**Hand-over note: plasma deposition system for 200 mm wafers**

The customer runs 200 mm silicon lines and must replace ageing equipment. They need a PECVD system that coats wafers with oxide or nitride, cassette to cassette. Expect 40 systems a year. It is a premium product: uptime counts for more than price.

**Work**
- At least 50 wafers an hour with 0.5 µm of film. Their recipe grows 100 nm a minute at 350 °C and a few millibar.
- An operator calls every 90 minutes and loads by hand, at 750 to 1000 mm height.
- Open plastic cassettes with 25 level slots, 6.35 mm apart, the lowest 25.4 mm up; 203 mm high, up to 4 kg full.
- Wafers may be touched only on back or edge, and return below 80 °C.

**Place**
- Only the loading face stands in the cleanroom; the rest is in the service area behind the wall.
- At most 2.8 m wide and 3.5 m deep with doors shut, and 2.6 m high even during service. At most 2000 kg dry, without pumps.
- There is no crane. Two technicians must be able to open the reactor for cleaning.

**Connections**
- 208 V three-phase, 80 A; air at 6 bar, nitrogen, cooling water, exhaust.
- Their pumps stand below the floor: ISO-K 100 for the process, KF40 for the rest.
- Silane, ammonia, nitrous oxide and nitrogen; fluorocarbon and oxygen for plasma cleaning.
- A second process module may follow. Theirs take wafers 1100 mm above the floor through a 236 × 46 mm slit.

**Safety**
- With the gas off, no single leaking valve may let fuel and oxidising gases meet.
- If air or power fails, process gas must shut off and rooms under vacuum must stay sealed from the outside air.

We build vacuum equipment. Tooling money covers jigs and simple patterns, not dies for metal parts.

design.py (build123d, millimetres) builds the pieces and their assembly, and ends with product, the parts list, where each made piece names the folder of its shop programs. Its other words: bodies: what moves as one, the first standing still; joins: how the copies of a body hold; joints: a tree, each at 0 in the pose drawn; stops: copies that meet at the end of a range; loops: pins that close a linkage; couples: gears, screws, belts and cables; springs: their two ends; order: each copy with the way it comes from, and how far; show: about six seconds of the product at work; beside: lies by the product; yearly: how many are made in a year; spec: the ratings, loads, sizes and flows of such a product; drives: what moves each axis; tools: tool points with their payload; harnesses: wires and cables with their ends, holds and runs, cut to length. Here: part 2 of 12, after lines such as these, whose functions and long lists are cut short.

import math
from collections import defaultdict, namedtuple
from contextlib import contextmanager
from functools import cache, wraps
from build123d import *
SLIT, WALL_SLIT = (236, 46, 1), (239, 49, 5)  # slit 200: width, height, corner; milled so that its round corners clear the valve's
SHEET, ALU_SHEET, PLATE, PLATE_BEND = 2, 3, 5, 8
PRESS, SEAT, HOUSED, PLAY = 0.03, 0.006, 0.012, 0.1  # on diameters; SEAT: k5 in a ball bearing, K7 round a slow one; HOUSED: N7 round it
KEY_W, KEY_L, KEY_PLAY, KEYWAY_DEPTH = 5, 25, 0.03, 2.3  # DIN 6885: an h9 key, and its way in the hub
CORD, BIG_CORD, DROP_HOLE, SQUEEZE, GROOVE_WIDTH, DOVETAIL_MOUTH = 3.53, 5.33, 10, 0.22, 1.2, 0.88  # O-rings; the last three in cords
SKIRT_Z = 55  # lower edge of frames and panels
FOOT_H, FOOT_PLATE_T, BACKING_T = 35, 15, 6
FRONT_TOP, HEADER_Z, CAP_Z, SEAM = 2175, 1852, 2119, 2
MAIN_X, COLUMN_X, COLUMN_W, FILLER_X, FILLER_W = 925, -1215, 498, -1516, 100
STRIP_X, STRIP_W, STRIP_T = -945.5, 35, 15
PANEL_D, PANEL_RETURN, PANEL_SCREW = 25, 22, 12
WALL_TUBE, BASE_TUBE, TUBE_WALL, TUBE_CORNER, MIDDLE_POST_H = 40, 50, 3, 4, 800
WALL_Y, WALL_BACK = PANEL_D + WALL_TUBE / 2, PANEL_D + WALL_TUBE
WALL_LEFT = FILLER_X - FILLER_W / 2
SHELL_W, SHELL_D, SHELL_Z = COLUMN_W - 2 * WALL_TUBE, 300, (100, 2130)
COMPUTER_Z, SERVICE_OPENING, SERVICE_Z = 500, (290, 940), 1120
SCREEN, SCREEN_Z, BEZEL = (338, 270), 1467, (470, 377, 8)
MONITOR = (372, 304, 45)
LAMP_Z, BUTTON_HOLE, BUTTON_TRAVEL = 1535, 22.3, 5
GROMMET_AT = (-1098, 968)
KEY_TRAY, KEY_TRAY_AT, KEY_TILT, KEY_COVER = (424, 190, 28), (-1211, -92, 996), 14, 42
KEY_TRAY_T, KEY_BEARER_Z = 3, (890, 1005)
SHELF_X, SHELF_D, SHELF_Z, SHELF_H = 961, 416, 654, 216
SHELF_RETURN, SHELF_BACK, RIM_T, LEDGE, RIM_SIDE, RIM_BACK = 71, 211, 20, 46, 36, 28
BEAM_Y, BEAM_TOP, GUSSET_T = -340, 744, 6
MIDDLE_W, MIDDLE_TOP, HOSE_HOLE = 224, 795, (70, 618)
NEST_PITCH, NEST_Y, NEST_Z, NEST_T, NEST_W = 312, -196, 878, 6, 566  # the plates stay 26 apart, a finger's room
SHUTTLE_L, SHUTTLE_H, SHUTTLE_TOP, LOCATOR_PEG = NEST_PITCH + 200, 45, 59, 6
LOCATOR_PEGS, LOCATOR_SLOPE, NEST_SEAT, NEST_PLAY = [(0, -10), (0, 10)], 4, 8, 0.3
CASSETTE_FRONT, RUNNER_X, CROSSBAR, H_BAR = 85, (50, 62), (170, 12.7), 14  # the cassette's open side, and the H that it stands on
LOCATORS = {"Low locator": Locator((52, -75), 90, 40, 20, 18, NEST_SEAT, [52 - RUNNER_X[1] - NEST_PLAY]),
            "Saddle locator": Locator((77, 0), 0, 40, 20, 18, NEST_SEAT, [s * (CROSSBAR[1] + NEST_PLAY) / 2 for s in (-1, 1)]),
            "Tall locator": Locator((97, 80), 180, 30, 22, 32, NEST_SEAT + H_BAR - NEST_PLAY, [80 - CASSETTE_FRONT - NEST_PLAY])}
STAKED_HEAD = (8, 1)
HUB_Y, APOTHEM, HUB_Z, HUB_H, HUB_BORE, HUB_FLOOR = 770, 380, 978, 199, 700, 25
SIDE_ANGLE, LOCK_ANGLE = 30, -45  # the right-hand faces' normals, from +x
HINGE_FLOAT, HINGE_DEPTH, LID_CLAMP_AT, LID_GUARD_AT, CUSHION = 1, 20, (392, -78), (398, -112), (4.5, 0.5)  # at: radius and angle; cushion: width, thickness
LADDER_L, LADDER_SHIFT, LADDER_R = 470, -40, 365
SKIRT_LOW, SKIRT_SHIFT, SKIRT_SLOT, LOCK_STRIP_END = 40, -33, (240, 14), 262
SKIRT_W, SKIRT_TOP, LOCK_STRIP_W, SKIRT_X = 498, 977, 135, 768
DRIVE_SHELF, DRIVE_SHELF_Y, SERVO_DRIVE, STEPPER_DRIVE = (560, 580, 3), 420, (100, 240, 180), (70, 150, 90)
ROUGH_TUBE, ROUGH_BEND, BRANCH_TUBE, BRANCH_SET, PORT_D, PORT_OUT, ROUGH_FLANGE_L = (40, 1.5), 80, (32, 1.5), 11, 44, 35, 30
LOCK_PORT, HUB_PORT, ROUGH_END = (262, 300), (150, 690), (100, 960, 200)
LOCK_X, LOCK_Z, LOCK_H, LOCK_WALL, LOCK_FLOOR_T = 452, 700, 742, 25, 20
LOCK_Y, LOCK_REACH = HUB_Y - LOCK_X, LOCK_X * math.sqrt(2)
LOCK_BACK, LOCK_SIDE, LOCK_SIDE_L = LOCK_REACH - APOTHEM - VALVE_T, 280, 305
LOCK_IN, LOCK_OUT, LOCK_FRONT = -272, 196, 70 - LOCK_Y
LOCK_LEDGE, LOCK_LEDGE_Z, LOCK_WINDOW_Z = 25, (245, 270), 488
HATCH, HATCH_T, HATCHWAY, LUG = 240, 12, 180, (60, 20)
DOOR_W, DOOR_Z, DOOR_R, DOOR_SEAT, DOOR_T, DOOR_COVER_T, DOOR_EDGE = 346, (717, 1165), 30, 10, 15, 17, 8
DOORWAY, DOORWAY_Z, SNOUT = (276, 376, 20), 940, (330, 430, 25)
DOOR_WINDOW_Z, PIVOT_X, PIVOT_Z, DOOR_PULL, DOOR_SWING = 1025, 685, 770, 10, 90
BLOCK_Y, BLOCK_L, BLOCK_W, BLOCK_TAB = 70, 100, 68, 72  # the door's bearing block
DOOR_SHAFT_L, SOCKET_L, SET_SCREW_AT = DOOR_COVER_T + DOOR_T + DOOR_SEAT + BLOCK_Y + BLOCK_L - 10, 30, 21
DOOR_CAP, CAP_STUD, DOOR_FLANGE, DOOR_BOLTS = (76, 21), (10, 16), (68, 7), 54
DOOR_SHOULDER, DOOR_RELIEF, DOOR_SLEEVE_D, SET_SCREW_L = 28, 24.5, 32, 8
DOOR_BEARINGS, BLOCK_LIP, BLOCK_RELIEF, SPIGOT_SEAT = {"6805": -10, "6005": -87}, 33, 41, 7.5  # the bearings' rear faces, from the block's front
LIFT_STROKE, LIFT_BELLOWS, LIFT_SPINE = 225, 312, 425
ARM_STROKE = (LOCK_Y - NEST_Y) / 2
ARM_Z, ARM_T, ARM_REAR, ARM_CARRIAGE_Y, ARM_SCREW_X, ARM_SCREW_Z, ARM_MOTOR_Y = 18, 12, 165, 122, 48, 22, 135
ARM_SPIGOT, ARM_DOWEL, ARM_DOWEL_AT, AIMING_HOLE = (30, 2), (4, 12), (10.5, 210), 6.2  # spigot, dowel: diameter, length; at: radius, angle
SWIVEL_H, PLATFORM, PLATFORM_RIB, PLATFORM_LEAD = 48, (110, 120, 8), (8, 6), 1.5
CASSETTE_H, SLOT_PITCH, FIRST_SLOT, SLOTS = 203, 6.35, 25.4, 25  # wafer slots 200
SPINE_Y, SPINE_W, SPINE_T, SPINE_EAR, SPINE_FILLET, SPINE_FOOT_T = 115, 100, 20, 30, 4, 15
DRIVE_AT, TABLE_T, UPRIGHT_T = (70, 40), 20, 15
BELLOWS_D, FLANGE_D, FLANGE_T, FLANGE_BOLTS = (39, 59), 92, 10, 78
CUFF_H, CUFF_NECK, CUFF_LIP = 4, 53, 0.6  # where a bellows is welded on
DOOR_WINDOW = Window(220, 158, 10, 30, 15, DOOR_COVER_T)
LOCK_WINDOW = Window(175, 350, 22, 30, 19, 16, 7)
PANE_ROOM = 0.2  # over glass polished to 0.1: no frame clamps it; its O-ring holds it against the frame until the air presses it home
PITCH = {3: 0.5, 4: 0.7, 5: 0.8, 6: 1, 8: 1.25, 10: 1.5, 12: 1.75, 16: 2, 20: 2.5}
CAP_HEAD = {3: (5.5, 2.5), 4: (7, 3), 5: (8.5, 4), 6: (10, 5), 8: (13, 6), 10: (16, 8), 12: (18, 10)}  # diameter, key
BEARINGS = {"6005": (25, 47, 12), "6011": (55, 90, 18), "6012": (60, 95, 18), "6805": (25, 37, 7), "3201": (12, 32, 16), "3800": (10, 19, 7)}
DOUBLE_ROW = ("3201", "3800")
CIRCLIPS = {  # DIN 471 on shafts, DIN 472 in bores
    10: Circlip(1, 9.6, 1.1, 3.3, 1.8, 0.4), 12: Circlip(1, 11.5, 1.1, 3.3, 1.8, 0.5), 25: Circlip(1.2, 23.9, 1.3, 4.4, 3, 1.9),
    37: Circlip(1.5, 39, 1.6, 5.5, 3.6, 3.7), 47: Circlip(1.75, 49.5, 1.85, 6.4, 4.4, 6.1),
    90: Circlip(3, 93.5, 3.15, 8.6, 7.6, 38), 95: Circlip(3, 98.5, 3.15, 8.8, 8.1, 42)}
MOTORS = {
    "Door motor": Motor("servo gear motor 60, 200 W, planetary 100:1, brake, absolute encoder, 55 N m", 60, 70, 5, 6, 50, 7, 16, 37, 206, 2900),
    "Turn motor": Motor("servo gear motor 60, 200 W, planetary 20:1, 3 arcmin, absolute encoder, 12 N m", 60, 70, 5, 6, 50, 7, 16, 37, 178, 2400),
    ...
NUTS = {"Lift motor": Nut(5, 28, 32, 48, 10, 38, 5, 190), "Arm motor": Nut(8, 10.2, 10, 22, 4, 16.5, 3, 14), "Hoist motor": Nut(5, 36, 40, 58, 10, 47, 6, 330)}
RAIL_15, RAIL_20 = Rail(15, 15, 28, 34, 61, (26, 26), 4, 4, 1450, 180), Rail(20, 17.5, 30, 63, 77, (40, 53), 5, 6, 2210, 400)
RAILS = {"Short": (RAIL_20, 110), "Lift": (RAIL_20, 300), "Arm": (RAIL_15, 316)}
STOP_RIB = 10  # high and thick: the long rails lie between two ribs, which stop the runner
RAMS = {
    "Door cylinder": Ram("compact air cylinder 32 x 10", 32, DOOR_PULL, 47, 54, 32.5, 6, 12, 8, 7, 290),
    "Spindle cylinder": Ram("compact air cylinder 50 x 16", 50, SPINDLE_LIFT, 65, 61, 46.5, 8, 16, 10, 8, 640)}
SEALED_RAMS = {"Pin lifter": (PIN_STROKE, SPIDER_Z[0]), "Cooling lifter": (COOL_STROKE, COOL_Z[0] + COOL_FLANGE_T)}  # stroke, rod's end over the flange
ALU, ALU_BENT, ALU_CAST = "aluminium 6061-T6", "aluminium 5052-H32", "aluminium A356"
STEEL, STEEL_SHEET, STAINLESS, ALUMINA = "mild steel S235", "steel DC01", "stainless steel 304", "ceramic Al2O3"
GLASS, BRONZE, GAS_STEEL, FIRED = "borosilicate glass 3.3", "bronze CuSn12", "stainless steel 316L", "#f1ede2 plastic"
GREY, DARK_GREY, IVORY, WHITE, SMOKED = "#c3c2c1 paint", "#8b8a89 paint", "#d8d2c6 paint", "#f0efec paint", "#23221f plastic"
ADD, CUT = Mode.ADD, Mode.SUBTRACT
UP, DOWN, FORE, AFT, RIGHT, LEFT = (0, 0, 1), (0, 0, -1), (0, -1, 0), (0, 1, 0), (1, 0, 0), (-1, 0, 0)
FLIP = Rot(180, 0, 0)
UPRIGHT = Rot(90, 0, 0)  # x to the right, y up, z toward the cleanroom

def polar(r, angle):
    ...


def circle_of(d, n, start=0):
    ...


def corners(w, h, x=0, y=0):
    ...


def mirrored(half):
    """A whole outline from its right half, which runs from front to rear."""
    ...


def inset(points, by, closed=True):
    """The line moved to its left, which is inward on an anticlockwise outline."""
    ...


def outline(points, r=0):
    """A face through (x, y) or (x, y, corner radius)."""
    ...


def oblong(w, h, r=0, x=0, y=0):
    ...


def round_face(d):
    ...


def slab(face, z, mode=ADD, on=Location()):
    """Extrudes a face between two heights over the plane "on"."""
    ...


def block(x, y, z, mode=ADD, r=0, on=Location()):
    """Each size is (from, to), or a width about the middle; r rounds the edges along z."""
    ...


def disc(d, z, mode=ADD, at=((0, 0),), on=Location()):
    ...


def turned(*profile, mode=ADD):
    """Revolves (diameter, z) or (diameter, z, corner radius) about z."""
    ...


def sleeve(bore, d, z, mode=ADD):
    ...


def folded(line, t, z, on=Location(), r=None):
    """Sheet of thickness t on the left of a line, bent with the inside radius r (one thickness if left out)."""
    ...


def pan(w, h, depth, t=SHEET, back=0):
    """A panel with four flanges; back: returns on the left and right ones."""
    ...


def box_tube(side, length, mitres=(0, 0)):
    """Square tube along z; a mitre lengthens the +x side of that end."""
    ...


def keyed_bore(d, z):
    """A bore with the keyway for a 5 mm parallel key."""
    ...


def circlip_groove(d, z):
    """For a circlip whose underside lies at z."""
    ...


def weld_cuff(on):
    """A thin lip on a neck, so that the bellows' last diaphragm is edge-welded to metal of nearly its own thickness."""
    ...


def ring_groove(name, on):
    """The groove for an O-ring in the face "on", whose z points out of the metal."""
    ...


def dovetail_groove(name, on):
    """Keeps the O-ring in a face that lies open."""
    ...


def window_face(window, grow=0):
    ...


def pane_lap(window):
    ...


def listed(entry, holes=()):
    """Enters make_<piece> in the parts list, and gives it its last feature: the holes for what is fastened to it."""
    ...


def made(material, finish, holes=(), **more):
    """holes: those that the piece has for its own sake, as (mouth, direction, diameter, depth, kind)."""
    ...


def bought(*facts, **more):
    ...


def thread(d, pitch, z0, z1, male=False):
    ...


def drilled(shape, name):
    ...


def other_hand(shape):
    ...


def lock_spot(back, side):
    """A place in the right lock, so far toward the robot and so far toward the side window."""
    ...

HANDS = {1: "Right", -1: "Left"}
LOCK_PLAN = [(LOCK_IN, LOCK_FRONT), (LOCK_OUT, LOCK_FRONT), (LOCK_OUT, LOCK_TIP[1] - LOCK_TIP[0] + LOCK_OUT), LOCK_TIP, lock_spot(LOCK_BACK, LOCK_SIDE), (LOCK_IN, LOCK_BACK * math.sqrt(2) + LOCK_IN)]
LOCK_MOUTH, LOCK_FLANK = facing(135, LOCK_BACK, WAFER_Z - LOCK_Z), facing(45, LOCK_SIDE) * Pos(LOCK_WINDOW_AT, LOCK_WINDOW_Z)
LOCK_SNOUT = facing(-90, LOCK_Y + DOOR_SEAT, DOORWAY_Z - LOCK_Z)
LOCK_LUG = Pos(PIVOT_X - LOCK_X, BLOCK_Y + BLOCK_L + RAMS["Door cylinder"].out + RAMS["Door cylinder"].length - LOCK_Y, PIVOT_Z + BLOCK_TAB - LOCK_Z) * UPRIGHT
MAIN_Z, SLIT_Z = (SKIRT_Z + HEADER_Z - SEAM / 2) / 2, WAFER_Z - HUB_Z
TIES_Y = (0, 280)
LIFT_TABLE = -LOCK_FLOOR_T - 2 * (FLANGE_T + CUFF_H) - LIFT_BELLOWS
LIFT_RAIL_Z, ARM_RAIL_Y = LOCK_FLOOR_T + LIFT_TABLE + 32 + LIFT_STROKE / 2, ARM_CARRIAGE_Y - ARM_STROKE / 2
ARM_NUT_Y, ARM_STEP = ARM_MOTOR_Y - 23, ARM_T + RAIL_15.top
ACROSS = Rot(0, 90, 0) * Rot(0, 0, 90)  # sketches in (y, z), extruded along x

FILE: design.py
def race(size):
    bore, d, _ = BEARINGS[size]
    return bore + 0.32 * (d - bore)


@cache
def make_bearing_inner(size):
    bore, d, width = BEARINGS[size]
    with BuildPart() as p:
        sleeve(bore, race(size), (0, width))
        if size in DOUBLE_ROW:  # the rib between the rows of balls
            sleeve(bore, race(size) + 3, (2, width - 2))
    return p.part


@cache
def make_bearing_outer(size):
    bore, d, width = BEARINGS[size]
    with BuildPart() as p:
        sleeve(race(size) + PLAY, d, (0, width))
        if size in DOUBLE_ROW:
            disc(race(size) + 3 + PLAY, (1.98, width - 1.98), CUT)
    return p.part


@cache
def make_circlip(d):
    """Sprung into its groove; it thins toward its lugs."""
    c = CIRCLIPS[d]
    out = 1 if c.groove < d else -1
    small, large = [round_face(c.groove), Pos(0, 0.2 * out * c.back) * round_face(c.groove + 1.6 * out * c.back)][::out]
    lugs = [(x, -math.sqrt((c.groove / 2 + 0.52 * out * c.lug) ** 2 - x ** 2)) for x in (-c.lug, c.lug)]
    with BuildPart() as p:
        slab(Face(large.outer_wire(), [small.outer_wire()]), (0, c.t))
        disc(0.96 * c.lug, (0, c.t), at=lugs)
        disc(c.lug / 2, (0, c.t), CUT, lugs)
        block(1.2 * c.lug, (-d, 0), (0, c.t), CUT)
    return p.part


@cache
def make_motor_case(name):
    """The flange's face on z = 0, the shaft toward +z, the plugs toward +y."""
    m = MOTORS[name]
    with BuildPart() as p:
        block(m.square, m.square, (-m.length, 0), r=0.06 * m.square)
        disc(CAP_HEAD[m.screw][0] + 5, (-m.length, -m.flange), CUT, circle_of(m.bolts + 3, 4, 45))
        for x, y in corners(m.square, m.square):
            block((x - 6, x + 6), (y - 6, y + 6), (-m.length, -m.flange), CUT)
        disc(m.spigot - 0.04, (0, m.spigot_h))
        block(0.3 * m.square, (0, m.square / 2 + 6), (4 - m.length, 18 - m.length))
        disc(m.shaft + PLAY, (-30, m.spigot_h), CUT)
    return drilled(p.part, name + " case")


@cache
def make_motor_shaft(name):
    """A keyed output shaft, or the screw of a screw drive."""
    m = MOTORS[name]
    d = m.shaft + (0 if name in NUTS else 2 * SEAT)
    with BuildPart() as p:
        turned((0, -29.9), (d, -29.9), (d, m.out - 0.6), (m.shaft - 1.2, m.out), (0, m.out))
        if name not in NUTS:
            block(KEY_W - KEY_PLAY, (0, m.shaft / 2 + 2), (m.out - 2 - KEY_L, m.out - 2))
    return p.part


@cache
def make_motor_nut(name):
    """The flange's seat on z = 0, the body toward +z."""
    n = NUTS[name]
    with BuildPart() as p:
        disc(n.flange, (-n.flange_t, 0))
        disc(n.body - 0.04, (0, n.length))
        disc(MOTORS[name].shaft + PLAY, (-n.flange_t, n.length), CUT)
    return drilled(p.part, name + " nut")


def rail_face(r, play=0):
    w, waist = r.w / 2 + play, 0.365 * r.w + play
    return outline(mirrored([(w, -play), (w, 0.45 * r.h), (waist, 0.58 * r.h), (waist, 0.68 * r.h), (w, 0.8 * r.h), (w, r.h + play)]))


@cache
def make_rail(name):
    r, length = RAILS[name]
    with BuildPart() as p:
        slab(rail_face(r), length, on=ACROSS)
    return drilled(p.part, name + " rail")


@cache
def make_runner(r):
    with BuildPart() as p:
        block(r.car_l, r.car_w, (4.5, r.top), r=2)
        slab(rail_face(r, 0.04), r.car_l, CUT, ACROSS)
    return drilled(p.part, f"Runner {r.w}")


@cache
def make_cylinder_case(name):
    """The rear face on z = 0, the rod toward +z."""
    c = RAMS[name]
    with BuildPart() as p:
        block(c.square, c.square, (0, c.length), r=5)
        disc(c.bore, (14, 26 + c.stroke), CUT)
        disc(c.rod + PLAY, (14, c.length), CUT)
        disc(8.6, (c.square / 2 - 6, c.square / 2), CUT, [(0, 8), (0, c.length - 8)], UPRIGHT)  # air ports
    return drilled(p.part, name + " case")


@cache
def make_cylinder_rod(name):
    c = RAMS[name]
    with BuildPart() as p:
        disc(c.bore - PLAY, (14, 26))
        disc(c.rod, (14, c.length + c.out))
    return drilled(p.part, name + " rod")


@cache
def make_lifter_case(name):
    """A bellows-sealed air actuator; its flange's face on z = 0, the rod toward +z."""
    stroke = SEALED_RAMS[name][0]
    with BuildPart() as p:
        disc(72, (-FLANGE_T, 0))
        disc(42, (-stroke - 80, 0))
        disc(25, (-stroke - 66, -54), CUT)
        disc(14 + PLAY, (-54, 0), CUT)
    return drilled(p.part, name + " case")


@cache
def make_lifter_rod(name):
    stroke, top = SEALED_RAMS[name]
    with BuildPart() as p:
        disc(25 - PLAY, (-stroke - 66, -stroke - 54))
        disc(14, (-stroke - 66, top))
    return drilled(p.part, name + " rod")


# ---------------------------------------------------------------- pieces: wall frame and cleanroom front
@made(STEEL, GREY)
def make_wall_tube():
    return box_tube(WALL_TUBE, MAIN_X - WALL_LEFT)


@made(STEEL, GREY)
def make_wall_post():
    return box_tube(WALL_TUBE, FRONT_TOP - SKIRT_Z - 2 * WALL_TUBE)


@made(STEEL, GREY)
def make_middle_post():
    return box_tube(WALL_TUBE, MIDDLE_POST_H)


@made(STEEL, GREY)
def make_lock_bearer():
    return box_tube(WALL_TUBE, MAIN_X - 1.5 * WALL_TUBE)


@made(STEEL, GREY)
def make_canopy_bearer():
    return box_tube(WALL_TUBE, 2 * (MAIN_X - WALL_TUBE))


def backing(w, h):
    """A channel behind a front panel, welded to the frame."""
    with BuildPart() as p:
        folded([(w / 2, -WALL_TUBE), (w / 2, 0), (-w / 2, 0), (-w / 2, -WALL_TUBE)], BACKING_T, (-h, 0), UPRIGHT)
    return p.part


@made(STEEL, GREY)
def make_shelf_pad():
    """Backs the main panel where the shelf is screwed on"""
    return backing(125, 170)


@made(STEEL, GREY)
def make_key_tray_bearer():
    """Takes the key tray's load to the column's posts"""
    with BuildPart() as p:
        add(backing(SHELL_W, KEY_BEARER_Z[1] - KEY_BEARER_Z[0]))
        disc(40, (-BACKING_T, 0), CUT, [(GROMMET_AT[0] - COLUMN_X, GROMMET_AT[1] - KEY_BEARER_Z[0])])
    return p.part


@made(STEEL, GREY)
def make_foot_plate():
    with BuildPart() as p:
        block(70, 32, (-FOOT_PLATE_T, 0), r=3)
    return p.part


@bought("levelling foot M16 x 40, base 80, 800 kg", "zinc steel", "zinc steel", 260, threads=thread(16, 2, FOOT_H, FOOT_H + 40, True))
def make_levelling_foot():
    with BuildPart() as p:
        turned((0, 0), (80, 0), (80, 5), (30, 17), (16, 20), (16, FOOT_H + 39), (14, FOOT_H + 40), (0, FOOT_H + 40))
        slab(outline(circle_of(27.7, 6)), (FOOT_H - 9, FOOT_H))
    return p.part


@made(STEEL, GREY)
def make_floor_anchor():
    with BuildPart() as p:
        folded([(22, SKIRT_Z), (-20, SKIRT_Z), (-20, 0), (120, 0)], PLATE, 100, UPRIGHT)
        disc(14, (0, PLATE), CUT, [(80, 0)])  # for the floor's M12 stud
    return p.part


@made(STEEL_SHEET, GREY)
def make_main_panel():
    with BuildPart() as p:
        pan(2 * MAIN_X, 2 * (MAIN_Z - SKIRT_Z), PANEL_D, back=PANEL_RETURN)
        for hand in HANDS:
            slab(oblong(SNOUT[0] + 3, SNOUT[1] + 3, SNOUT[2], hand * LOCK_X, DOORWAY_Z - MAIN_Z), (-SHEET, 0), CUT)
            disc(DOOR_SHOULDER + 5, (-SHEET, 0), CUT, [(hand * PIVOT_X, PIVOT_Z - MAIN_Z)])
    return p.part


@made(STEEL_SHEET, GREY)
def make_header_panel():
    with BuildPart() as p:
        pan(2 * MAIN_X, FRONT_TOP - HEADER_Z - SEAM / 2, PANEL_D, back=PANEL_RETURN)
    return p.part


@made(STEEL_SHEET, GREY)
def make_column_panel():
    with BuildPart() as p:
        pan(COLUMN_W, CAP_Z - SEAM - SKIRT_Z, PANEL_D, back=PANEL_RETURN)
        slab(oblong(SCREEN[0] + 6, SCREEN[1] + 6, 1, 0, SCREEN_Z - (CAP_Z - SEAM + SKIRT_Z) / 2), (-SHEET, 0), CUT)
    return p.part


@made(STEEL_SHEET, GREY)
def make_column_cap():
    with BuildPart() as p:
        pan(COLUMN_W, FRONT_TOP - CAP_Z, PANEL_D, back=PANEL_RETURN)
    return p.part


@made(STEEL, GREY, [((200 * k, FILLER_W / 2, -15), FORE, 4.5, SHEET) for k in range(-5, 6)])
def make_filler_panel():
    """A flat tube. The cleanroom wall's sealing strip is screwed to the holes in its outer side"""
    with BuildPart() as p:
        block(FILLER_W, (-PANEL_D, 0), FRONT_TOP - SKIRT_Z, r=TUBE_CORNER, on=ACROSS)
        block(FILLER_W - 2 * SHEET, (SHEET - PANEL_D, -SHEET), FRONT_TOP - SKIRT_Z, CUT, TUBE_CORNER - SHEET, ACROSS)
    return p.part


@made(ALU, GREY)
def make_joint_strip():
    with BuildPart() as p:
        block(STRIP_W, FRONT_TOP - SKIRT_Z, (0, STRIP_T))
    return p.part


@made(STEEL_SHEET, IVORY)
def make_column_shell():
    """Closes the column from behind"""
    x = SHELL_W / 2
    with BuildPart() as p:
        folded([(-x - 20, 0), (-x + SHEET, 0), (-x + SHEET, SHELL_D), (x - SHEET, SHELL_D), (x - SHEET, 0), (x + 20, 0)], SHEET, (0, SHELL_Z[1] - SHELL_Z[0]))
        for z in (450, 470, 490, 510, 1850, 1870, 1890, 1910):
            slab(oblong(260, 8, 3, 0, z), (-SHELL_D - SHEET, -SHELL_D), CUT, UPRIGHT)
        slab(oblong(*SERVICE_OPENING, 15, 0, SERVICE_Z - SHELL_Z[0]), (-SHELL_D - SHEET, -SHELL_D), CUT, UPRIGHT)
    return p.part


@made(STEEL_SHEET, IVORY)
def make_column_hatch():
    with BuildPart() as p:
        block(SERVICE_OPENING[0] + 44, SERVICE_OPENING[1] + 24, (0, SHEET), r=8)
    return p.part


@made(STEEL_SHEET, IVORY)
def make_column_deck():
    with BuildPart() as p:
        pan(SHELL_W - 2 * SHEET, SHELL_D - 10, 20)
        disc(40, (-SHEET, 0), CUT, [(170, 110)])
    return p.part


def cased_unit(w, d, h, ear=14):
    """An electronic unit's case, with a mounting ear along its left and right."""
    block(w, d, (0, h), r=3)
    block(w + 2 * ear, d - 20, (0, 3), r=3)


@bought("industrial computer 24 V 120 W", "steel", "black paint", 6500)
def make_computer():
    with BuildPart() as p:
        cased_unit(260, 250, 150)
    return p.part


@made(ALU, GREY)
def make_bezel():
    with BuildPart() as p:
        block(*BEZEL[:2], (0, BEZEL[2]), r=5)
        block(*SCREEN, (0, BEZEL[2]), CUT, r=3)
    return p.part


@bought("open-frame touch screen 17 inch, 24 V 30 W", "glass and steel", "#4f7488 plastic", 3800)
def make_monitor():
    with BuildPart() as p:
        block(SCREEN[0] + 4, SCREEN[1] + 4, (-SHEET, -0.2))
        block(MONITOR[0] + 36, MONITOR[1], (-SHEET - 2, -SHEET), r=3)
        block(*MONITOR[:2], (-MONITOR[2], -SHEET), r=3)
    return p.part


def plaque(w, h):
    with BuildPart() as p:
        block(w, h, (0, ALU_SHEET), r=2)
    return p.part


@made(ALU_BENT, "aluminium")
def make_column_plaque():
    return plaque(170, 170)


@made(ALU_BENT, WHITE)
def make_small_plaque():
    return plaque(104, 128)


@made(ALU_BENT, "#a9501c paint")
def make_model_plaque():
    return plaque(184, 174)


STOP_BUTTON = "emergency stop button 22 mm, 40 mm head, pull release, with ring nut and contact block 2 NC"


@bought(STOP_BUTTON, "pa6", "black plastic", 14, threads=thread(22, 1.5, -13, -0.5, True))
def make_stop_button_body():
    with BuildPart() as p:
        turned((0, -13), (22, -13), (22, 0), (29.5, 0), (29.5, 11, 1.2), (18.2, 11), (18.2, 0), (0, 0))
    return p.part


@bought(STOP_BUTTON, "pa6", "#d8401a plastic", 14)
def make_stop_button_head():
    with BuildPart() as p:
        turned((0, BUTTON_TRAVEL), (18, BUTTON_TRAVEL), (18, 20), (40, 20, 1.5), (40, 39, 9), (0, 39))
    return p.part


@bought(STOP_BUTTON, "pa6", "grey plastic", 32, threads=thread(22, 1.5, -12, 0))
def make_stop_contacts():
    with BuildPart() as p:
        disc(30, (-14, 0))
        block(20, 36, (-45, -14), r=2)
        disc(22, (-12, 0), CUT)
    return p.part


@made(ALU, WHITE)
def make_stop_guard():
    with BuildPart() as p:
        turned((BUTTON_HOLE, 0), (84, 0), (88, 44, 1.5), (76, 44, 1.5), (56, 3), (BUTTON_HOLE, 3))
    return p.part


@bought("signal lamp 22 mm, amber, LED 24 V 0.5 W", "PC", "#c85a1a plastic", 22, threads=thread(22, 1.5, -16, -0.5, True))
def make_lock_lamp():
    with BuildPart() as p:
        turned((0, -42), (19, -42), (19, -16), (22, -16), (22, 0), (32, 0), (32, 5), (27, 5), (25, 20, 8), (0, 20))
    return p.part


@bought("ring nut M22 x 1.5", "pa6", "black plastic", 4, threads=thread(22, 1.5, -6, 0))
def make_lamp_nut():
    with BuildPart() as p:
        sleeve(22, 29, (-6, 0))
    return p.part


@bought("open grommet 20 x 25, for sheet of 2", "rubber EPDM", "black rubber", 4)
def make_grommet():
    with BuildPart() as p:
        turned((20, 3), (31, 3, 1.5), (31, 0), (25, 0), (25, -SHEET), (27, -SHEET), (25, -5), (20, -5))
    return p.part


@made(ALU, "black anodised")
def make_key_tray_arm():
    """From the wall at y = 0 to the tray's sloping underside; z = 0 at the tray's rear rim."""
    under = [Vector(KEY_TRAY_AT[1], 0) + Vector(s, -KEY_TRAY[2]).rotate(Axis.Z, KEY_TILT) for s in (8, -110)]
    (y0, z0), (y1, z1) = [(v.X, v.Y) for v in under]
    with BuildPart() as p:
        slab(outline([(0, -10), (-14, -10, 3), (-14, z0, 8.5), (y0, z0), (y1, z1), (y1, z1 - 12, 3), (-14, -80), (0, -80)]), 54, on=ACROSS)
    return p.part


@made(STEEL_SHEET, WHITE)
def make_key_tray():
    with BuildPart() as p:
        pan(*KEY_TRAY, KEY_TRAY_T)
    return p.part


@made(STEEL_SHEET, WHITE)
def make_key_tray_cover():
    x = KEY_TRAY[0] / 2 - KEY_TRAY_T
    with BuildPart() as p:
        folded([(x, -20), (x, 0), (-x, 0), (-x, -20)], SHEET, KEY_COVER, UPRIGHT)
        block((72, 88), (-KEY_COVER / 2, -6), (-SHEET, 0), CUT)
    return p.part


@bought("compact keyboard, 83 keys, USB", "ABS", "#efeeea plastic", 400)
def make_keyboard():
    with BuildPart() as p:
        block(284, 134, (0, 27), r=5)
        keys = [oblong(15, 15, 0, 18 * (k - 7) + 9 * (row % 2), 18 * row - 28) for row in range(5) for k in range(15 - row % 2)]
        keys += [oblong(15, 15, 0, 18 * k, -46) for k in (-7, -6, -5, 2, 3, 4, 5, 6, 7)] + [oblong(105, 15, 0, -27, -46)]
        extrude([Pos(0, 0, 27) * key for key in keys], amount=6, dir=(0, 0, 1))
    return p.part


@bought("trackball 55 mm, four buttons, USB", "ABS", "#efeeea plastic", 380)
def make_trackball():
    with BuildPart() as p:
        block(124, 138, (0, 28), r=6)
        turned((0, 27), (76, 27), (66, 36), (54, 36), (54, 58, 22), (0, 58))
        for x, y in corners(98, 40, 0, -4):
            block((x - 9, x + 9), (y - 17, y + 17), (28, 30), r=4)
    return p.part


@bought("socket strip 48 inch, 16 outlets, 120 V 15 A", "aluminium", "#4b4a4d paint", 1700)
def make_socket_strip():
    with BuildPart() as p:
        block(1219, 40, (0, 34), r=3)
        extrude([Pos(0, 0, 34) * oblong(32, 26, 4, 68 * k - 445) for k in range(16)], amount=4, dir=(0, 0, -1), mode=CUT)
        block((-502, -488), 24, (34, 38))
    return p.part


# ---------------------------------------------------------------- pieces: shelf and shuttles
@made(ALU_BENT, DARK_GREY)
def make_shelf_fascia():
    with BuildPart() as p:
        folded([(LEDGE, SHELF_H - RIM_T), (LEDGE, SHELF_H), (0, SHELF_H), (0, 0), (LEDGE, 0)], ALU_SHEET, 2 * (SHELF_X - SHELF_RETURN), ACROSS)
    return p.part


@made(ALU_BENT, DARK_GREY)
def make_shelf_end():
    with BuildPart() as p:
        folded([(-SHELF_RETURN, -SHELF_D), (0, -SHELF_D), (0, 0), (-SHELF_BACK, 0)], ALU_SHEET, SHELF_H - RIM_T, r=9)
    return p.part


@made(ALU, DARK_GREY)
def make_shelf_rim():
    with BuildPart() as p:
        slab(outline([(-SHELF_RETURN, -SHELF_D), (0, -SHELF_D, 12), (0, 0, 12), (-SHELF_BACK, 0), (-SHELF_BACK, -RIM_BACK), (-RIM_SIDE, -RIM_BACK, 5),
                      (-RIM_SIDE, LEDGE - SHELF_D, 5), (-SHELF_RETURN, LEDGE - SHELF_D)]), RIM_T)
    return p.part


@made(ALU, DARK_GREY)
def make_shelf_beam():
    return box_tube(BASE_TUBE, 2 * (SHELF_X - ALU_SHEET))


@made(ALU_BENT, DARK_GREY)
def make_shelf_gusset():
    beam, top = BEAM_Y + BASE_TUBE / 2, BEAM_TOP - SHELF_Z
    with BuildPart() as p:
        slab(outline([(0, 0), (0, SHELF_H), (-RIM_BACK, SHELF_H, 4), (-90, top + 20, 20), (beam, top), (beam, top - BASE_TUBE)]), GUSSET_T)
    return p.part


@made(ALU_BENT, "aluminium")
def make_shelf_tray():
    """Clean air falls through it."""
    with BuildPart() as p:
        plate = oblong(SHELF_BACK - ALU_SHEET, SHELF_D - 2 * ALU_SHEET, 10)
        holes = [Pos(16 * k + 8 * (row % 2) - 54, 14 * row - 98) * Wire.make_circle(4.5) for row in range(22) for k in range(10 - row % 2)]
        slab(Face(plate.outer_wire(), holes), ALU_SHEET)
    return p.part


@made(ALU_BENT, DARK_GREY)
def make_shelf_bracket():
    with BuildPart() as p:
        folded([(0, SHELF_Z - MIDDLE_TOP), (0, 0), (-RIM_BACK, 0)], ALU_SHEET, MIDDLE_W, ACROSS)
    return p.part


@made(ALU, DARK_GREY)
def make_shelf_rib():
    beam = BEAM_Y + BASE_TUBE / 2
    with BuildPart() as p:
        slab(outline([(-ALU_SHEET, SHELF_Z - BEAM_TOP), (-ALU_SHEET, 0), (beam, 0), (beam, -BASE_TUBE)]), GUSSET_T)
    return p.part


@bought("diffuse light sensor, flat, 24 V, PNP, rear socket", "PBT", "black plastic", 12)
def make_door_sensor():
    with BuildPart() as p:
        block(32, 12, (0, 8), r=3)
    return p.part


@bought("clear tag pocket 172 x 130", "acrylic", "clear", 110)
def make_tag_pocket():
    """Holds the lot's tag; open at the top."""
    hollow = [(60, 0), (16, 38), (-50, 38), (-60, 0)]
    with BuildPart() as p:
        block(172, 130, (0, 3), r=6)
        slab(outline([hollow[0], *[(*q, 6) for q in hollow[1:3]], hollow[3]]), (-50, 62), on=UPRIGHT)
        slab(outline(inset(hollow, 3), 0), (-50, 59), CUT, UPRIGHT)
    return p.part


SHUTTLE = "guided rodless air cylinder 25 x 312"


@bought(SHUTTLE, "aluminium", "aluminium", 2100)
def make_shuttle_case():
    with BuildPart() as p:
        block(SHUTTLE_L, 48, (0, SHUTTLE_H), r=2)
        block(NEST_PITCH + 120, 25, (10, 35), CUT)
        block(NEST_PITCH + 120, 10, (10, SHUTTLE_H), CUT)
    return p.part


@bought(SHUTTLE, "aluminium", "aluminium", 420)
def make_shuttle_slide():
    with BuildPart() as p:
        block(120, 25 - PLAY, (10.05, 34.95))
        block(100, 10 - PLAY, (30, SHUTTLE_TOP))
        block(120, 48, (SHUTTLE_H + PLAY, SHUTTLE_TOP), r=2)
    return p.part


@made(ALU, "aluminium")
def make_nest_post():
    high = NEST_Z - NEST_T - BEAM_TOP - SHUTTLE_TOP
    with BuildPart() as p:
        block(100, 40, (0, high))
        slab(outline([(-28, high), (-28, 12, 7), (28, 12, 7), (28, high)]), 40, CUT, UPRIGHT)
    return p.part

@made(ALU, "#4d4a47 anodised")
def make_nest_plate():
    """Hard anodised. Each nest opens toward the door, so that the arm's platform rises through it."""
    bay = mirrored([(82, -64, 4), (82, -20, 4), (66, -20, 2), (66, 60, 2), (84, 60, 4), (84, 100, 0)])
    with BuildPart() as p:
        block(NEST_W, (-169, 99), (-NEST_T, 0), r=3)
        for x in (-NEST_PITCH / 2, NEST_PITCH / 2):
            slab(Pos(x, 0) * outline(bay), (-NEST_T, 0), CUT)
        block(84, (38, 110), (-NEST_T, 0), CUT, r=4)
        block(56, (-160, -66), (-NEST_T, 0), CUT, r=4)
    return p.part


def locator(shape, staked=True):
    """The cassette slides down a horn's slope onto the seat. Two pegs pass through the plate, and are hot-staked under it."""
    peg, (head, head_h) = LOCATOR_PEG - PLAY / 2, STAKED_HEAD
    with BuildPart() as p:
        block(shape.width, shape.length, (0, shape.seat))
        for foot in shape.horns:
            end, crest = math.copysign(shape.length / 2, foot), foot + math.copysign(LOCATOR_SLOPE, foot)
            slab(outline([(foot, 0), (foot, shape.high - LOCATOR_SLOPE), (crest, shape.high), (end, shape.high), (end, 0)]), shape.width, on=ACROSS)
        disc(peg, (-NEST_T - (0 if staked else head_h * (head / peg) ** 2), 0), at=LOCATOR_PEGS)
        if staked:
            disc(head, (-NEST_T - head_h, -NEST_T), at=LOCATOR_PEGS)
    return p.part


@made("acetal (POM)", "black plastic")
def make_low_locator():
    """Carries the rear end of a runner of the cassette's H, and guides it from outside."""
    return locator(LOCATORS["Low locator"])


@made("acetal (POM)", "black plastic")
def make_saddle_locator():
    """Takes an end of the H's crossbar."""
    return locator(LOCATORS["Saddle locator"])


@made("acetal (POM)", "black plastic")
def make_tall_locator():
    """Guides a wall's front edge, and keeps the cassette from tipping."""
    return locator(LOCATORS["Tall locator"])


# ---------------------------------------------------------------- pieces: lock doors
def door_face():
    """The right door from its pivot; the ear's upper edge is a tangent."""
    inner, outer, top, root = LOCK_X - DOOR_W / 2 - PIVOT_X, LOCK_X + DOOR_W / 2 - PIVOT_X, DOOR_Z[1] - PIVOT_Z, 112
    ear = PIVOT_Z - DOOR_Z[0]
    slope = math.atan2(root, -outer) - math.asin(ear / math.hypot(outer, root))
    return outline([(inner, -ear, DOOR_R), (outer + (root + ear) / math.tan(slope), -ear, ear), (outer, root, 20), (outer, top, DOOR_R), (inner, top, DOOR_R)])


DOOR_PANE_AT, DOOR_SEAL_AT = Pos(LOCK_X - PIVOT_X, DOOR_WINDOW_Z - PIVOT_Z), Pos(LOCK_X - PIVOT_X, DOORWAY_Z - PIVOT_Z) * FLIP


def door_plate():
    with BuildPart() as p:
        slab(door_face(), (0, DOOR_T))
        slab(window_face(DOOR_WINDOW), (0, DOOR_T), CUT, DOOR_PANE_AT)
        ring_groove("Door pane ring", Pos(0, 0, DOOR_T) * DOOR_PANE_AT)
        slab(window_face(DOOR_WINDOW, pane_lap(DOOR_WINDOW) + 0.5), (DOOR_T - CUSHION[1], DOOR_T), CUT, DOOR_PANE_AT)  # only cushion and O-ring touch the glass
        disc(DOOR_SHOULDER + 0.5, (0, DOOR_T), CUT)
        dovetail_groove("Doorway ring", DOOR_SEAL_AT)
        disc(DROP_HOLE, ((SQUEEZE - 1) * BIG_CORD, 0), CUT, [(0, DOORWAY[1] / 2 + 10)], DOOR_SEAL_AT)  # lets the dovetail cutter in
    return p.part


def door_cover():
    with BuildPart() as p:
        slab(door_face(), (0, DOOR_COVER_T))
        fillet(p.edges().group_by(Axis.Z)[-1], DOOR_EDGE)
        slab(window_face(DOOR_WINDOW), (0, DOOR_COVER_T), CUT, DOOR_PANE_AT)
        slab(window_face(DOOR_WINDOW, pane_lap(DOOR_WINDOW) + 0.5), (0, DOOR_WINDOW.pane + PANE_ROOM), CUT, DOOR_PANE_AT)
        block(290, (-280, -115), (0, DOOR_COVER_T - 4), CUT, 15, DOOR_PANE_AT)  # lightening pocket
        disc(DOOR_SHOULDER + 1, (0, DOOR_COVER_T), CUT)
    return p.part


@made(ALU, "aluminium")
def make_right_door_plate():
    return door_plate()


@made(ALU, "aluminium")
def make_left_door_plate():
    return other_hand(door_plate())


@made(ALU, GREY)
def make_right_door_cover():
    return door_cover()


@made(ALU, GREY)
def make_left_door_cover():
    return other_hand(door_cover())


def pane(window, cushioned=False):
    """cushioned: a PTFE rim keeps the glass off the metal when the seat sags"""
    lap, (wide, thick) = pane_lap(window), CUSHION
    with BuildPart() as p:
        slab(window_face(window, lap), (-thick * cushioned, window.pane))
        if cushioned:
            slab(window_face(window, lap - wide), (-thick, 0), CUT)
    return p.part


def window_frame(window, outer=None):
    with BuildPart() as p:
        slab(outer or window_face(window, window.border), (0, window.frame))
        slab(window_face(window), (0, window.frame), CUT)
        slab(window_face(window, pane_lap(window) + 0.5), (0, window.pane - window.sunk + PANE_ROOM), CUT)
    return p.part


@bought("toughened borosilicate sight glass 252 x 190 x 15, ground and polished, edges too, with PTFE cushion gasket 0.5", GLASS, SMOKED, 1580)
def make_door_pane():
    return pane(DOOR_WINDOW, cushioned=True)


DOOR_SLEEVE_Z = (DOOR_BEARINGS["6005"] + BEARINGS["6005"][2], DOOR_BEARINGS["6805"])
DOOR_RELIEF_Z = [z - DOOR_COVER_T - DOOR_T - DOOR_SEAT - BLOCK_Y for z in (DOOR_SLEEVE_Z[0] + 20, DOOR_SLEEVE_Z[1])]


@made(STAINLESS, "stainless", [((0, 0, -2), DOWN, CAP_STUD[0], CAP_STUD[1] + 1, "tapped")])
def make_door_shaft():
    """z = 0 on the door's face. The door slips over its end and bolts to its flange from the front; the thread takes the cap, or a puller.
    Its shoulder meets the front bearing; the motor's keyed shaft slides into its rear end."""
    end, seat, (low, high), (flange, thick) = -DOOR_SHAFT_L, 25 + SEAT, DOOR_RELIEF_Z, DOOR_FLANGE
    shoulder, back = high + BEARINGS["6805"][2], -DOOR_COVER_T - DOOR_T
    with BuildPart() as p:
        turned((0, end), (24, end), (seat, end + 1), (seat, low), (DOOR_RELIEF, low), (DOOR_RELIEF, high), (seat, high), (seat, shoulder), (DOOR_SHOULDER, shoulder),
               (DOOR_SHOULDER, back - thick), (flange, back - thick), (flange, back), (DOOR_SHOULDER, back), (DOOR_SHOULDER, -4), (DOOR_SHOULDER - 3, -2), (0, -2))
        keyed_bore(MOTORS["Door motor"].shaft + 0.03, (end, end + SOCKET_L))
    return p.part


@made(ALU, "aluminium", threads=thread(CAP_STUD[0], PITCH[CAP_STUD[0]], -CAP_STUD[1], -3, True))
def make_door_cap():
    """Shows on the door's ear, and hides its three screws; it is screwed on by hand."""
    (d, high), (stud, length) = DOOR_CAP, CAP_STUD
    with BuildPart() as p:
        turned((0, -length), (stud - 2, -length), (stud, 1 - length), (stud, -3), (stud - 2.2, -3), (stud - 2.2, 0), (d, 0), (d, high - 3), (d - 5, high), (0, high))
    return p.part


@made(STAINLESS, "stainless")
def make_door_sleeve():
    """Between the inner rings: it backs the front bearing while the shaft goes in, and the set screw's end ties it to the shaft"""
    low, high = DOOR_SLEEVE_Z
    with BuildPart() as p:
        turned((25 + PLAY, low), (DOOR_SLEEVE_D - 1, low), (DOOR_SLEEVE_D, low + 0.5), (DOOR_SLEEVE_D, high - 2), (DOOR_SHOULDER, high), (25 + PLAY, high))
    return p.part


@listed({"bought": "ISO4026 M5x8", "finish": "stainless"})
def make_set_screw():
    with BuildPart() as p:
        turned((0, -SET_SCREW_L), (3.5, -SET_SCREW_L), (5, 0.8 - SET_SCREW_L), (5, 0), (0, 0))
        slab(outline(circle_of(2.9, 6)), (-2, 0), CUT)
    return p.part


DOOR_CLIP = DOOR_BEARINGS["6005"] - CIRCLIPS[47].t


def block_bores():
    """Each step of the door block's bore, from the motor's side: its diameter, and where it ends."""
    rear, front = ((BEARINGS[size][1] - SEAT, DOOR_BEARINGS[size] + BEARINGS[size][2]) for size in ("6005", "6805"))
    return [(MOTORS["Door motor"].spigot, SPIGOT_SEAT - BLOCK_L), rear, (BLOCK_RELIEF, DOOR_BEARINGS["6805"] - 2), front, (BLOCK_LIP, 0)]


@made(ALU, "aluminium")
def make_door_block():
    """Holds the door shaft's bearings, of which the rear one locates it; the motor sits on its back, and the cylinder pushes its tab."""
    with BuildPart() as p:
        block(BLOCK_W, (LOCK_Z + RAIL_20.top - PIVOT_Z, BLOCK_W / 2), (-BLOCK_L, 0))
        block(30, (0, BLOCK_TAB + 14), (-BLOCK_L, 15 - BLOCK_L))
        for d, end in block_bores():
            disc(d, (-BLOCK_L, end), CUT)
        circlip_groove(47, DOOR_CLIP)
    return p.part


# ---------------------------------------------------------------- pieces: load locks
@cache
def lock_body():
    snout = LOCK_Y + DOOR_SEAT + LOCK_FRONT
    with BuildPart() as p:
        slab(outline(LOCK_PLAN, 12), (0, LOCK_H))
        fillet(p.edges().group_by(Axis.Z)[-1], 10)
        slab(oblong(*SNOUT), (-snout - 5, 0), on=LOCK_SNOUT)
        block(LOCK_SIDE_L - 30, LOCK_LEDGE_Z, (-5, LOCK_LEDGE), on=LOCK_FLANK * Pos(0, -LOCK_WINDOW_Z))  # carries the skirt
        block((LOCK_X + LOCK_OUT - PIVOT_X - 5, LUG[0] / 2), LUG[0], (-LUG[1], 0), on=LOCK_LUG)  # carries the door cylinder
        slab(outline(inset(LOCK_PLAN, LOCK_WALL), 25), (0, LOCK_H - LOCK_WALL), CUT)
        slab(oblong(*DOORWAY), (-snout - LOCK_WALL - 5, 0), CUT, LOCK_SNOUT)
        slab(oblong(*WALL_SLIT), (-LOCK_WALL - 5, 0), CUT, LOCK_MOUTH)
        slab(window_face(LOCK_WINDOW), (-LOCK_WALL - 5, 0), CUT, LOCK_FLANK)
        slab(window_face(LOCK_WINDOW, pane_lap(LOCK_WINDOW) + 0.5), (-LOCK_WINDOW.sunk, 0), CUT, LOCK_FLANK)
        disc(HATCHWAY, (LOCK_H - LOCK_WALL, LOCK_H), CUT)
        for ring, face in (("Slit ring", LOCK_MOUTH), ("Lock pane ring", LOCK_FLANK * Pos(0, 0, -LOCK_WINDOW.sunk)), ("Hatch ring", Pos(0, 0, LOCK_H))):
            ring_groove(ring, face)
    return p.part


def lock_floor():
    front, wing = PANEL_D - LOCK_Y, (PIVOT_X - LOCK_X + 37, BLOCK_Y + BLOCK_L + 15 - LOCK_Y)
    with BuildPart() as p:
        slab(outline([(LOCK_IN, front), (wing[0], front), wing, (LOCK_OUT, wing[1]), *LOCK_PLAN[2:]], 12), (-LOCK_FLOOR_T, 0))
        disc(36, (-LOCK_FLOOR_T, 0), CUT)
        disc(PORT_D, (-LOCK_FLOOR_T, 0), CUT, [(LOCK_PORT[0] - LOCK_X, LOCK_PORT[1] - LOCK_Y)])
        ring_groove("Lock ring", Location())
    return p.part


@made(ALU_CAST, "aluminium")
def make_right_lock_body():
    return lock_body()


@made(ALU_CAST, "aluminium")
def make_left_lock_body():
    return other_hand(lock_body())


@made(ALU, "aluminium")
def make_right_lock_floor():
    return lock_floor()


@made(ALU, "aluminium")
def make_left_lock_floor():
    return other_hand(lock_floor())


@made(ALU, "aluminium")
def make_lock_hatch():
    with BuildPart() as p:
        disc(HATCH, (0, HATCH_T))
    return p.part


@made(GLASS, SMOKED)
def make_lock_pane():
    return pane(LOCK_WINDOW)


@made(ALU, "aluminium")
def make_lock_window_frame():
    return window_frame(LOCK_WINDOW)


def spine(length):
    """Hangs under a chamber; its face y = 0 takes a rail."""
    with BuildPart() as p:
        slab(outline([(0, 0), (0, -length), (SPINE_T, -length), (SPINE_T, -SPINE_T, SPINE_FILLET), (SPINE_T + SPINE_EAR, -SPINE_T), (SPINE_T + SPINE_EAR, 0)]), SPINE_W, on=ACROSS)
    return p.part


def spine_foot(bore=0):
    """From the axis of the drive that it carries."""
    left, rear = -SPINE_W / 2 - DRIVE_AT[0], SPINE_Y + SPINE_T - DRIVE_AT[1]
    with BuildPart() as p:
        slab(outline([(-35, -35), (35, -35), (35, rear), (left, rear), (left, rear - 40), (-35, rear - 40)], 7), (-SPINE_FOOT_T, 0))
        if bore:
            disc(bore, (-SPINE_FOOT_T, 0), CUT)
    return p.part


def stop_ribs(middle, stroke, rail):
    """From where to where each of the two reaches along the rail."""
    reach = (stroke + rail.car_l) / 2
    return [(middle + end * reach, middle + end * (reach + STOP_RIB)) for end in (-1, 1)]


@made(ALU, "aluminium")
def make_lift_spine():
    with BuildPart() as p:
        add(spine(LIFT_SPINE))
        for z in stop_ribs(LIFT_RAIL_Z, LIFT_STROKE, RAIL_20):
            block(SPINE_W, (-STOP_RIB, 0), z)
    return p.part


@made(ALU, "aluminium")
def make_motor_foot():
    return spine_foot(MOTORS["Lift motor"].spigot)


@made(ALU, "aluminium")
def make_lift_bracket():
    back = SPINE_Y - RAIL_20.top
    with BuildPart() as p:
        block((-38, DRIVE_AT[0] + 30), (-35, back), (-TABLE_T, 0))
        block(76, (back - UPRIGHT_T, back), (0, 65))
        disc(NUTS["Lift motor"].body, (-TABLE_T, 0), CUT, [DRIVE_AT])
        disc(30, (-TABLE_T, 0), CUT)
    return p.part


@bought("stem feedthrough, 16 PTFE leads, M12 socket, O-ring stud M10", "stainless steel 304", "stainless", 150, threads=thread(10, 1.5, 0, 10, True))
def make_arm_feedthrough():
    with BuildPart() as p:
        turned((0, -TABLE_T - 8), (18, -TABLE_T - 8), (18, 0), (10, 0), (10, 10), (8, 10), (8, 13 - LIFT_TABLE), (0, 13 - LIFT_TABLE))
    return p.part


LIFT_SHAFT_L = ARM_Z + ARM_SPIGOT[1] - LIFT_TABLE


@made(STAINLESS, "stainless", [((0, 0, 0), UP, 8.5, LIFT_SHAFT_L), ((0, 0, 0), UP, 10, 14, "tapped"), ((0, 15, LIFT_SHAFT_L - 11), FORE, 8, 13)])
def make_lift_shaft():
    """The arm's wires come up its gun-drilled bore, and leave by the cross hole."""
    with BuildPart() as p:
        turned((0, 0), (65, 0), (65, FLANGE_T), (CUFF_NECK, FLANGE_T), (CUFF_NECK, FLANGE_T + CUFF_H), (ARM_SPIGOT[0], FLANGE_T + CUFF_H, 1), (ARM_SPIGOT[0], LIFT_SHAFT_L), (0, LIFT_SHAFT_L))
        weld_cuff(Pos(0, 0, FLANGE_T))
    return p.part


@made(GAS_STEEL, "stainless")
def make_lift_bellows():
    with BuildPart() as p:
        sleeve(*BELLOWS_D, (0, LIFT_BELLOWS))
    return p.part


@made(STAINLESS, "stainless")
def make_bellows_flange():
    with BuildPart() as p:
        sleeve(BELLOWS_D[0], FLANGE_D, (-FLANGE_T, 0))
        weld_cuff(Pos(0, 0, -FLANGE_T) * FLIP)
        ring_groove("Flange ring", Location())
    return p.part


def motor_lug(side):
    x, z = side * ARM_SCREW_X, ARM_T + ARM_SCREW_Z
    block((x - 21, x + 21), (ARM_MOTOR_Y - 10, ARM_MOTOR_Y), (0, z + 21))
    disc(MOTORS["Arm motor"].spigot, (-ARM_MOTOR_Y, 10 - ARM_MOTOR_Y), CUT, [(x, z)], UPRIGHT)


def nut_lug(side):
    x, z = side * ARM_SCREW_X, ARM_SCREW_Z - RAIL_15.top
    block((side * 22, x + side * 14), (ARM_NUT_Y - 12, ARM_NUT_Y), (z - 13, ARM_T))
    root = [(22, 14), (24, 14), (24, 6, 6.5), (32, 6)]
    slab(Pos(0, ARM_NUT_Y - 6) * Rot(0, 0, -90 * side) * outline(mirrored([(v, u, *r) for u, v, *r in root])), (0, ARM_T))
    disc(NUTS["Arm motor"].body, (-ARM_NUT_Y, 12 - ARM_NUT_Y), CUT, [(x, z)], UPRIGHT)


def stage_plate(side):
    """Carries a rail, and at one side the motor for the stage above."""
    wide = side * (ARM_SCREW_X + 23)
    slab(outline([(-24, -185), (24, -185)][::side] + [(side * 24, ARM_NUT_Y + 6, 6.5), (wide, ARM_NUT_Y + 6), (wide, ARM_REAR), (-side * 24, ARM_REAR)], 3), (0, ARM_T))
    motor_lug(side)
    for y in stop_ribs(ARM_RAIL_Y, ARM_STROKE, RAIL_15):
        block(28, y, (ARM_T, ARM_T + STOP_RIB))


@made(ALU, "aluminium")
def make_arm_deck():
    """The lift shaft's end centres it, and a dowel sets its direction."""
    with BuildPart() as p:
        stage_plate(1)
        disc(ARM_SPIGOT[0] + 0.03, (0, ARM_SPIGOT[1]), CUT)
    return p.part


@bought("dowel pin ISO 8734 4 m6 x 12, stainless, with a venting flat", "stainless steel 420", "ground steel", 1.2)
def make_arm_dowel():
    d, length = ARM_DOWEL
    with BuildPart() as p:
        disc(d + 2 * SEAT, length)
        chamfer(p.edges().filter_by(GeomType.CIRCLE), 0.4)
    return p.part


@made(ALU, "aluminium")
def make_arm_stage():
    with BuildPart() as p:
        stage_plate(-1)
        nut_lug(1)
    return p.part


@made(ALU, "aluminium")
def make_arm_tongue():
    with BuildPart() as p:
        slab(outline(mirrored([(38, -38), (38, 38), (24, 60), (24, ARM_CARRIAGE_Y + 24)]), 5), (0, ARM_T))
        nut_lug(-1)
    return p.part


SWIVEL = "vacuum rotary stage 70, stepper and worm, home switch, 24 V, 2 N m"


@bought(SWIVEL, "aluminium", "aluminium", 520)
def make_swivel_case():
    with BuildPart() as p:
        block(70, 70, (0, SWIVEL_H - 10), r=4)
        disc(40 + PLAY, (8, SWIVEL_H), CUT)
    return p.part


@bought(SWIVEL, "stainless steel 304", "stainless", 230)
def make_swivel_table():
    with BuildPart() as p:
        disc(40, (8.05, SWIVEL_H))
        disc(54, (SWIVEL_H - 9.9, SWIVEL_H))
    return p.part


@made(ALU, "aluminium")
def make_cassette_platform():
    top = PLATFORM[2] + PLATFORM_RIB[1]
    with BuildPart() as p:
        block(*PLATFORM[:2], (0, PLATFORM[2]), r=8)
        for x, y in corners(64, CROSSBAR[1] + NEST_PLAY + PLATFORM_RIB[0]):  # the cassette's crossbar lies between these
            block((x - 12, x + 12), (y - PLATFORM_RIB[0] / 2, y + PLATFORM_RIB[0] / 2), (0, top), r=2)
        disc(12, (0, top), at=corners(2 * RUNNER_X[0] - NEST_PLAY - 12, 100))  # and its runners outside these
        chamfer(p.edges().group_by(Axis.Z)[-1], PLATFORM_LEAD)
    return p.part


@bought("open wafer cassette 200 mm, 25 slots", "PP", "black plastic", 900, prop=True)
def make_cassette():
    """It stands on its H-bar end."""
    with BuildPart() as p:
        for side in (-1, 1):
            slab(outline([(side * x, y) for x, y in ((58, -98), (74, -98), (110, -35), (110, CASSETTE_FRONT), (92, CASSETTE_FRONT), (92, -28), (58, -74))]), (H_BAR, CASSETTE_H))
            block((side * RUNNER_X[0], side * RUNNER_X[1]), (-98, 60), (0, H_BAR + 4))
        block(*CROSSBAR, (0, H_BAR))
        slab(outline(mirrored([(80, -60), (100, -30), (100, 60)])), (H_BAR, H_BAR + 4))
        block(200, (-30, 60), (CASSETTE_H - 5, CASSETTE_H))
        slot = outline([(-101, 90), (-101, -101, 101), (101, -101, 101), (101, 90)])
        extrude([Pos(0, 0, FIRST_SLOT - 0.9 + k * SLOT_PITCH) * slot for k in range(SLOTS)], amount=1.8, dir=(0, 0, 1), mode=CUT)
    return p.part


@made(STEEL_SHEET, IVORY)
def make_lock_strip():
    with BuildPart() as p:
        folded([(0, -16), (0, 0), (-LOCK_STRIP_W, 0)], SHEET, LOCK_Z + LOCK_LEDGE_Z[1] - SKIRT_LOW, UPRIGHT)
    return p.part


def lock_skirt():
    x, side = SKIRT_X - LOCK_X, LOCK_SIDE + LOCK_LEDGE + SHEET
    with BuildPart() as p:
        folded([(x, LOCK_FRONT), (x, side * math.sqrt(2) - x), lock_spot(LOCK_STRIP_END - LOCK_STRIP_W - 1, side)], SHEET, (SKIRT_LOW - LOCK_Z, LOCK_LEDGE_Z[1]))
    return p.part


@made(STEEL_SHEET, IVORY)
def make_right_lock_skirt():
    return lock_skirt()


@made(STEEL_SHEET, IVORY)
def make_left_lock_skirt():
    return other_hand(lock_skirt())


# ---------------------------------------------------------------- pieces: transfer chamber, its frame and canopy
@made(STEEL, GREY)
def make_ladder_tube():
    return box_tube(BASE_TUBE, LADDER_L)


@made(STEEL, GREY)
def make_ladder_leg():
    return box_tube(BASE_TUBE, HUB_Z - SKIRT_Z - 2 * BASE_TUBE)


def tie(y):
    x, lean = polar(1, SIDE_ANGLE)
    return box_tube(BASE_TUBE, 2 * (LADDER_R - BASE_TUBE / 2 - y * lean) / x, (SIDE_ANGLE, SIDE_ANGLE))


@made(STEEL, GREY)
def make_front_tie():
    return tie(TIES_Y[0])


@made(STEEL, GREY)
def make_rear_tie():
    return tie(TIES_Y[1])


@made(STEEL, GREY)
def make_stringer():
    return box_tube(WALL_TUBE, HUB_Y - BASE_TUBE / 2 - WALL_BACK)


@made(STEEL, GREY)
def make_outrigger():
    return box_tube(WALL_TUBE, 340)


@made(STEEL_SHEET, GREY)
def make_drive_shelf():
    with BuildPart() as p:
        block(*DRIVE_SHELF[:2], (0, DRIVE_SHELF[2]), r=10)
    return p.part


@bought("servo drive, three axes, 208 V 1.5 kW, safe torque off", "aluminium and steel", "grey paint", 3600)
def make_servo_drive():
    with BuildPart() as p:
        cased_unit(*SERVO_DRIVE)
    return p.part
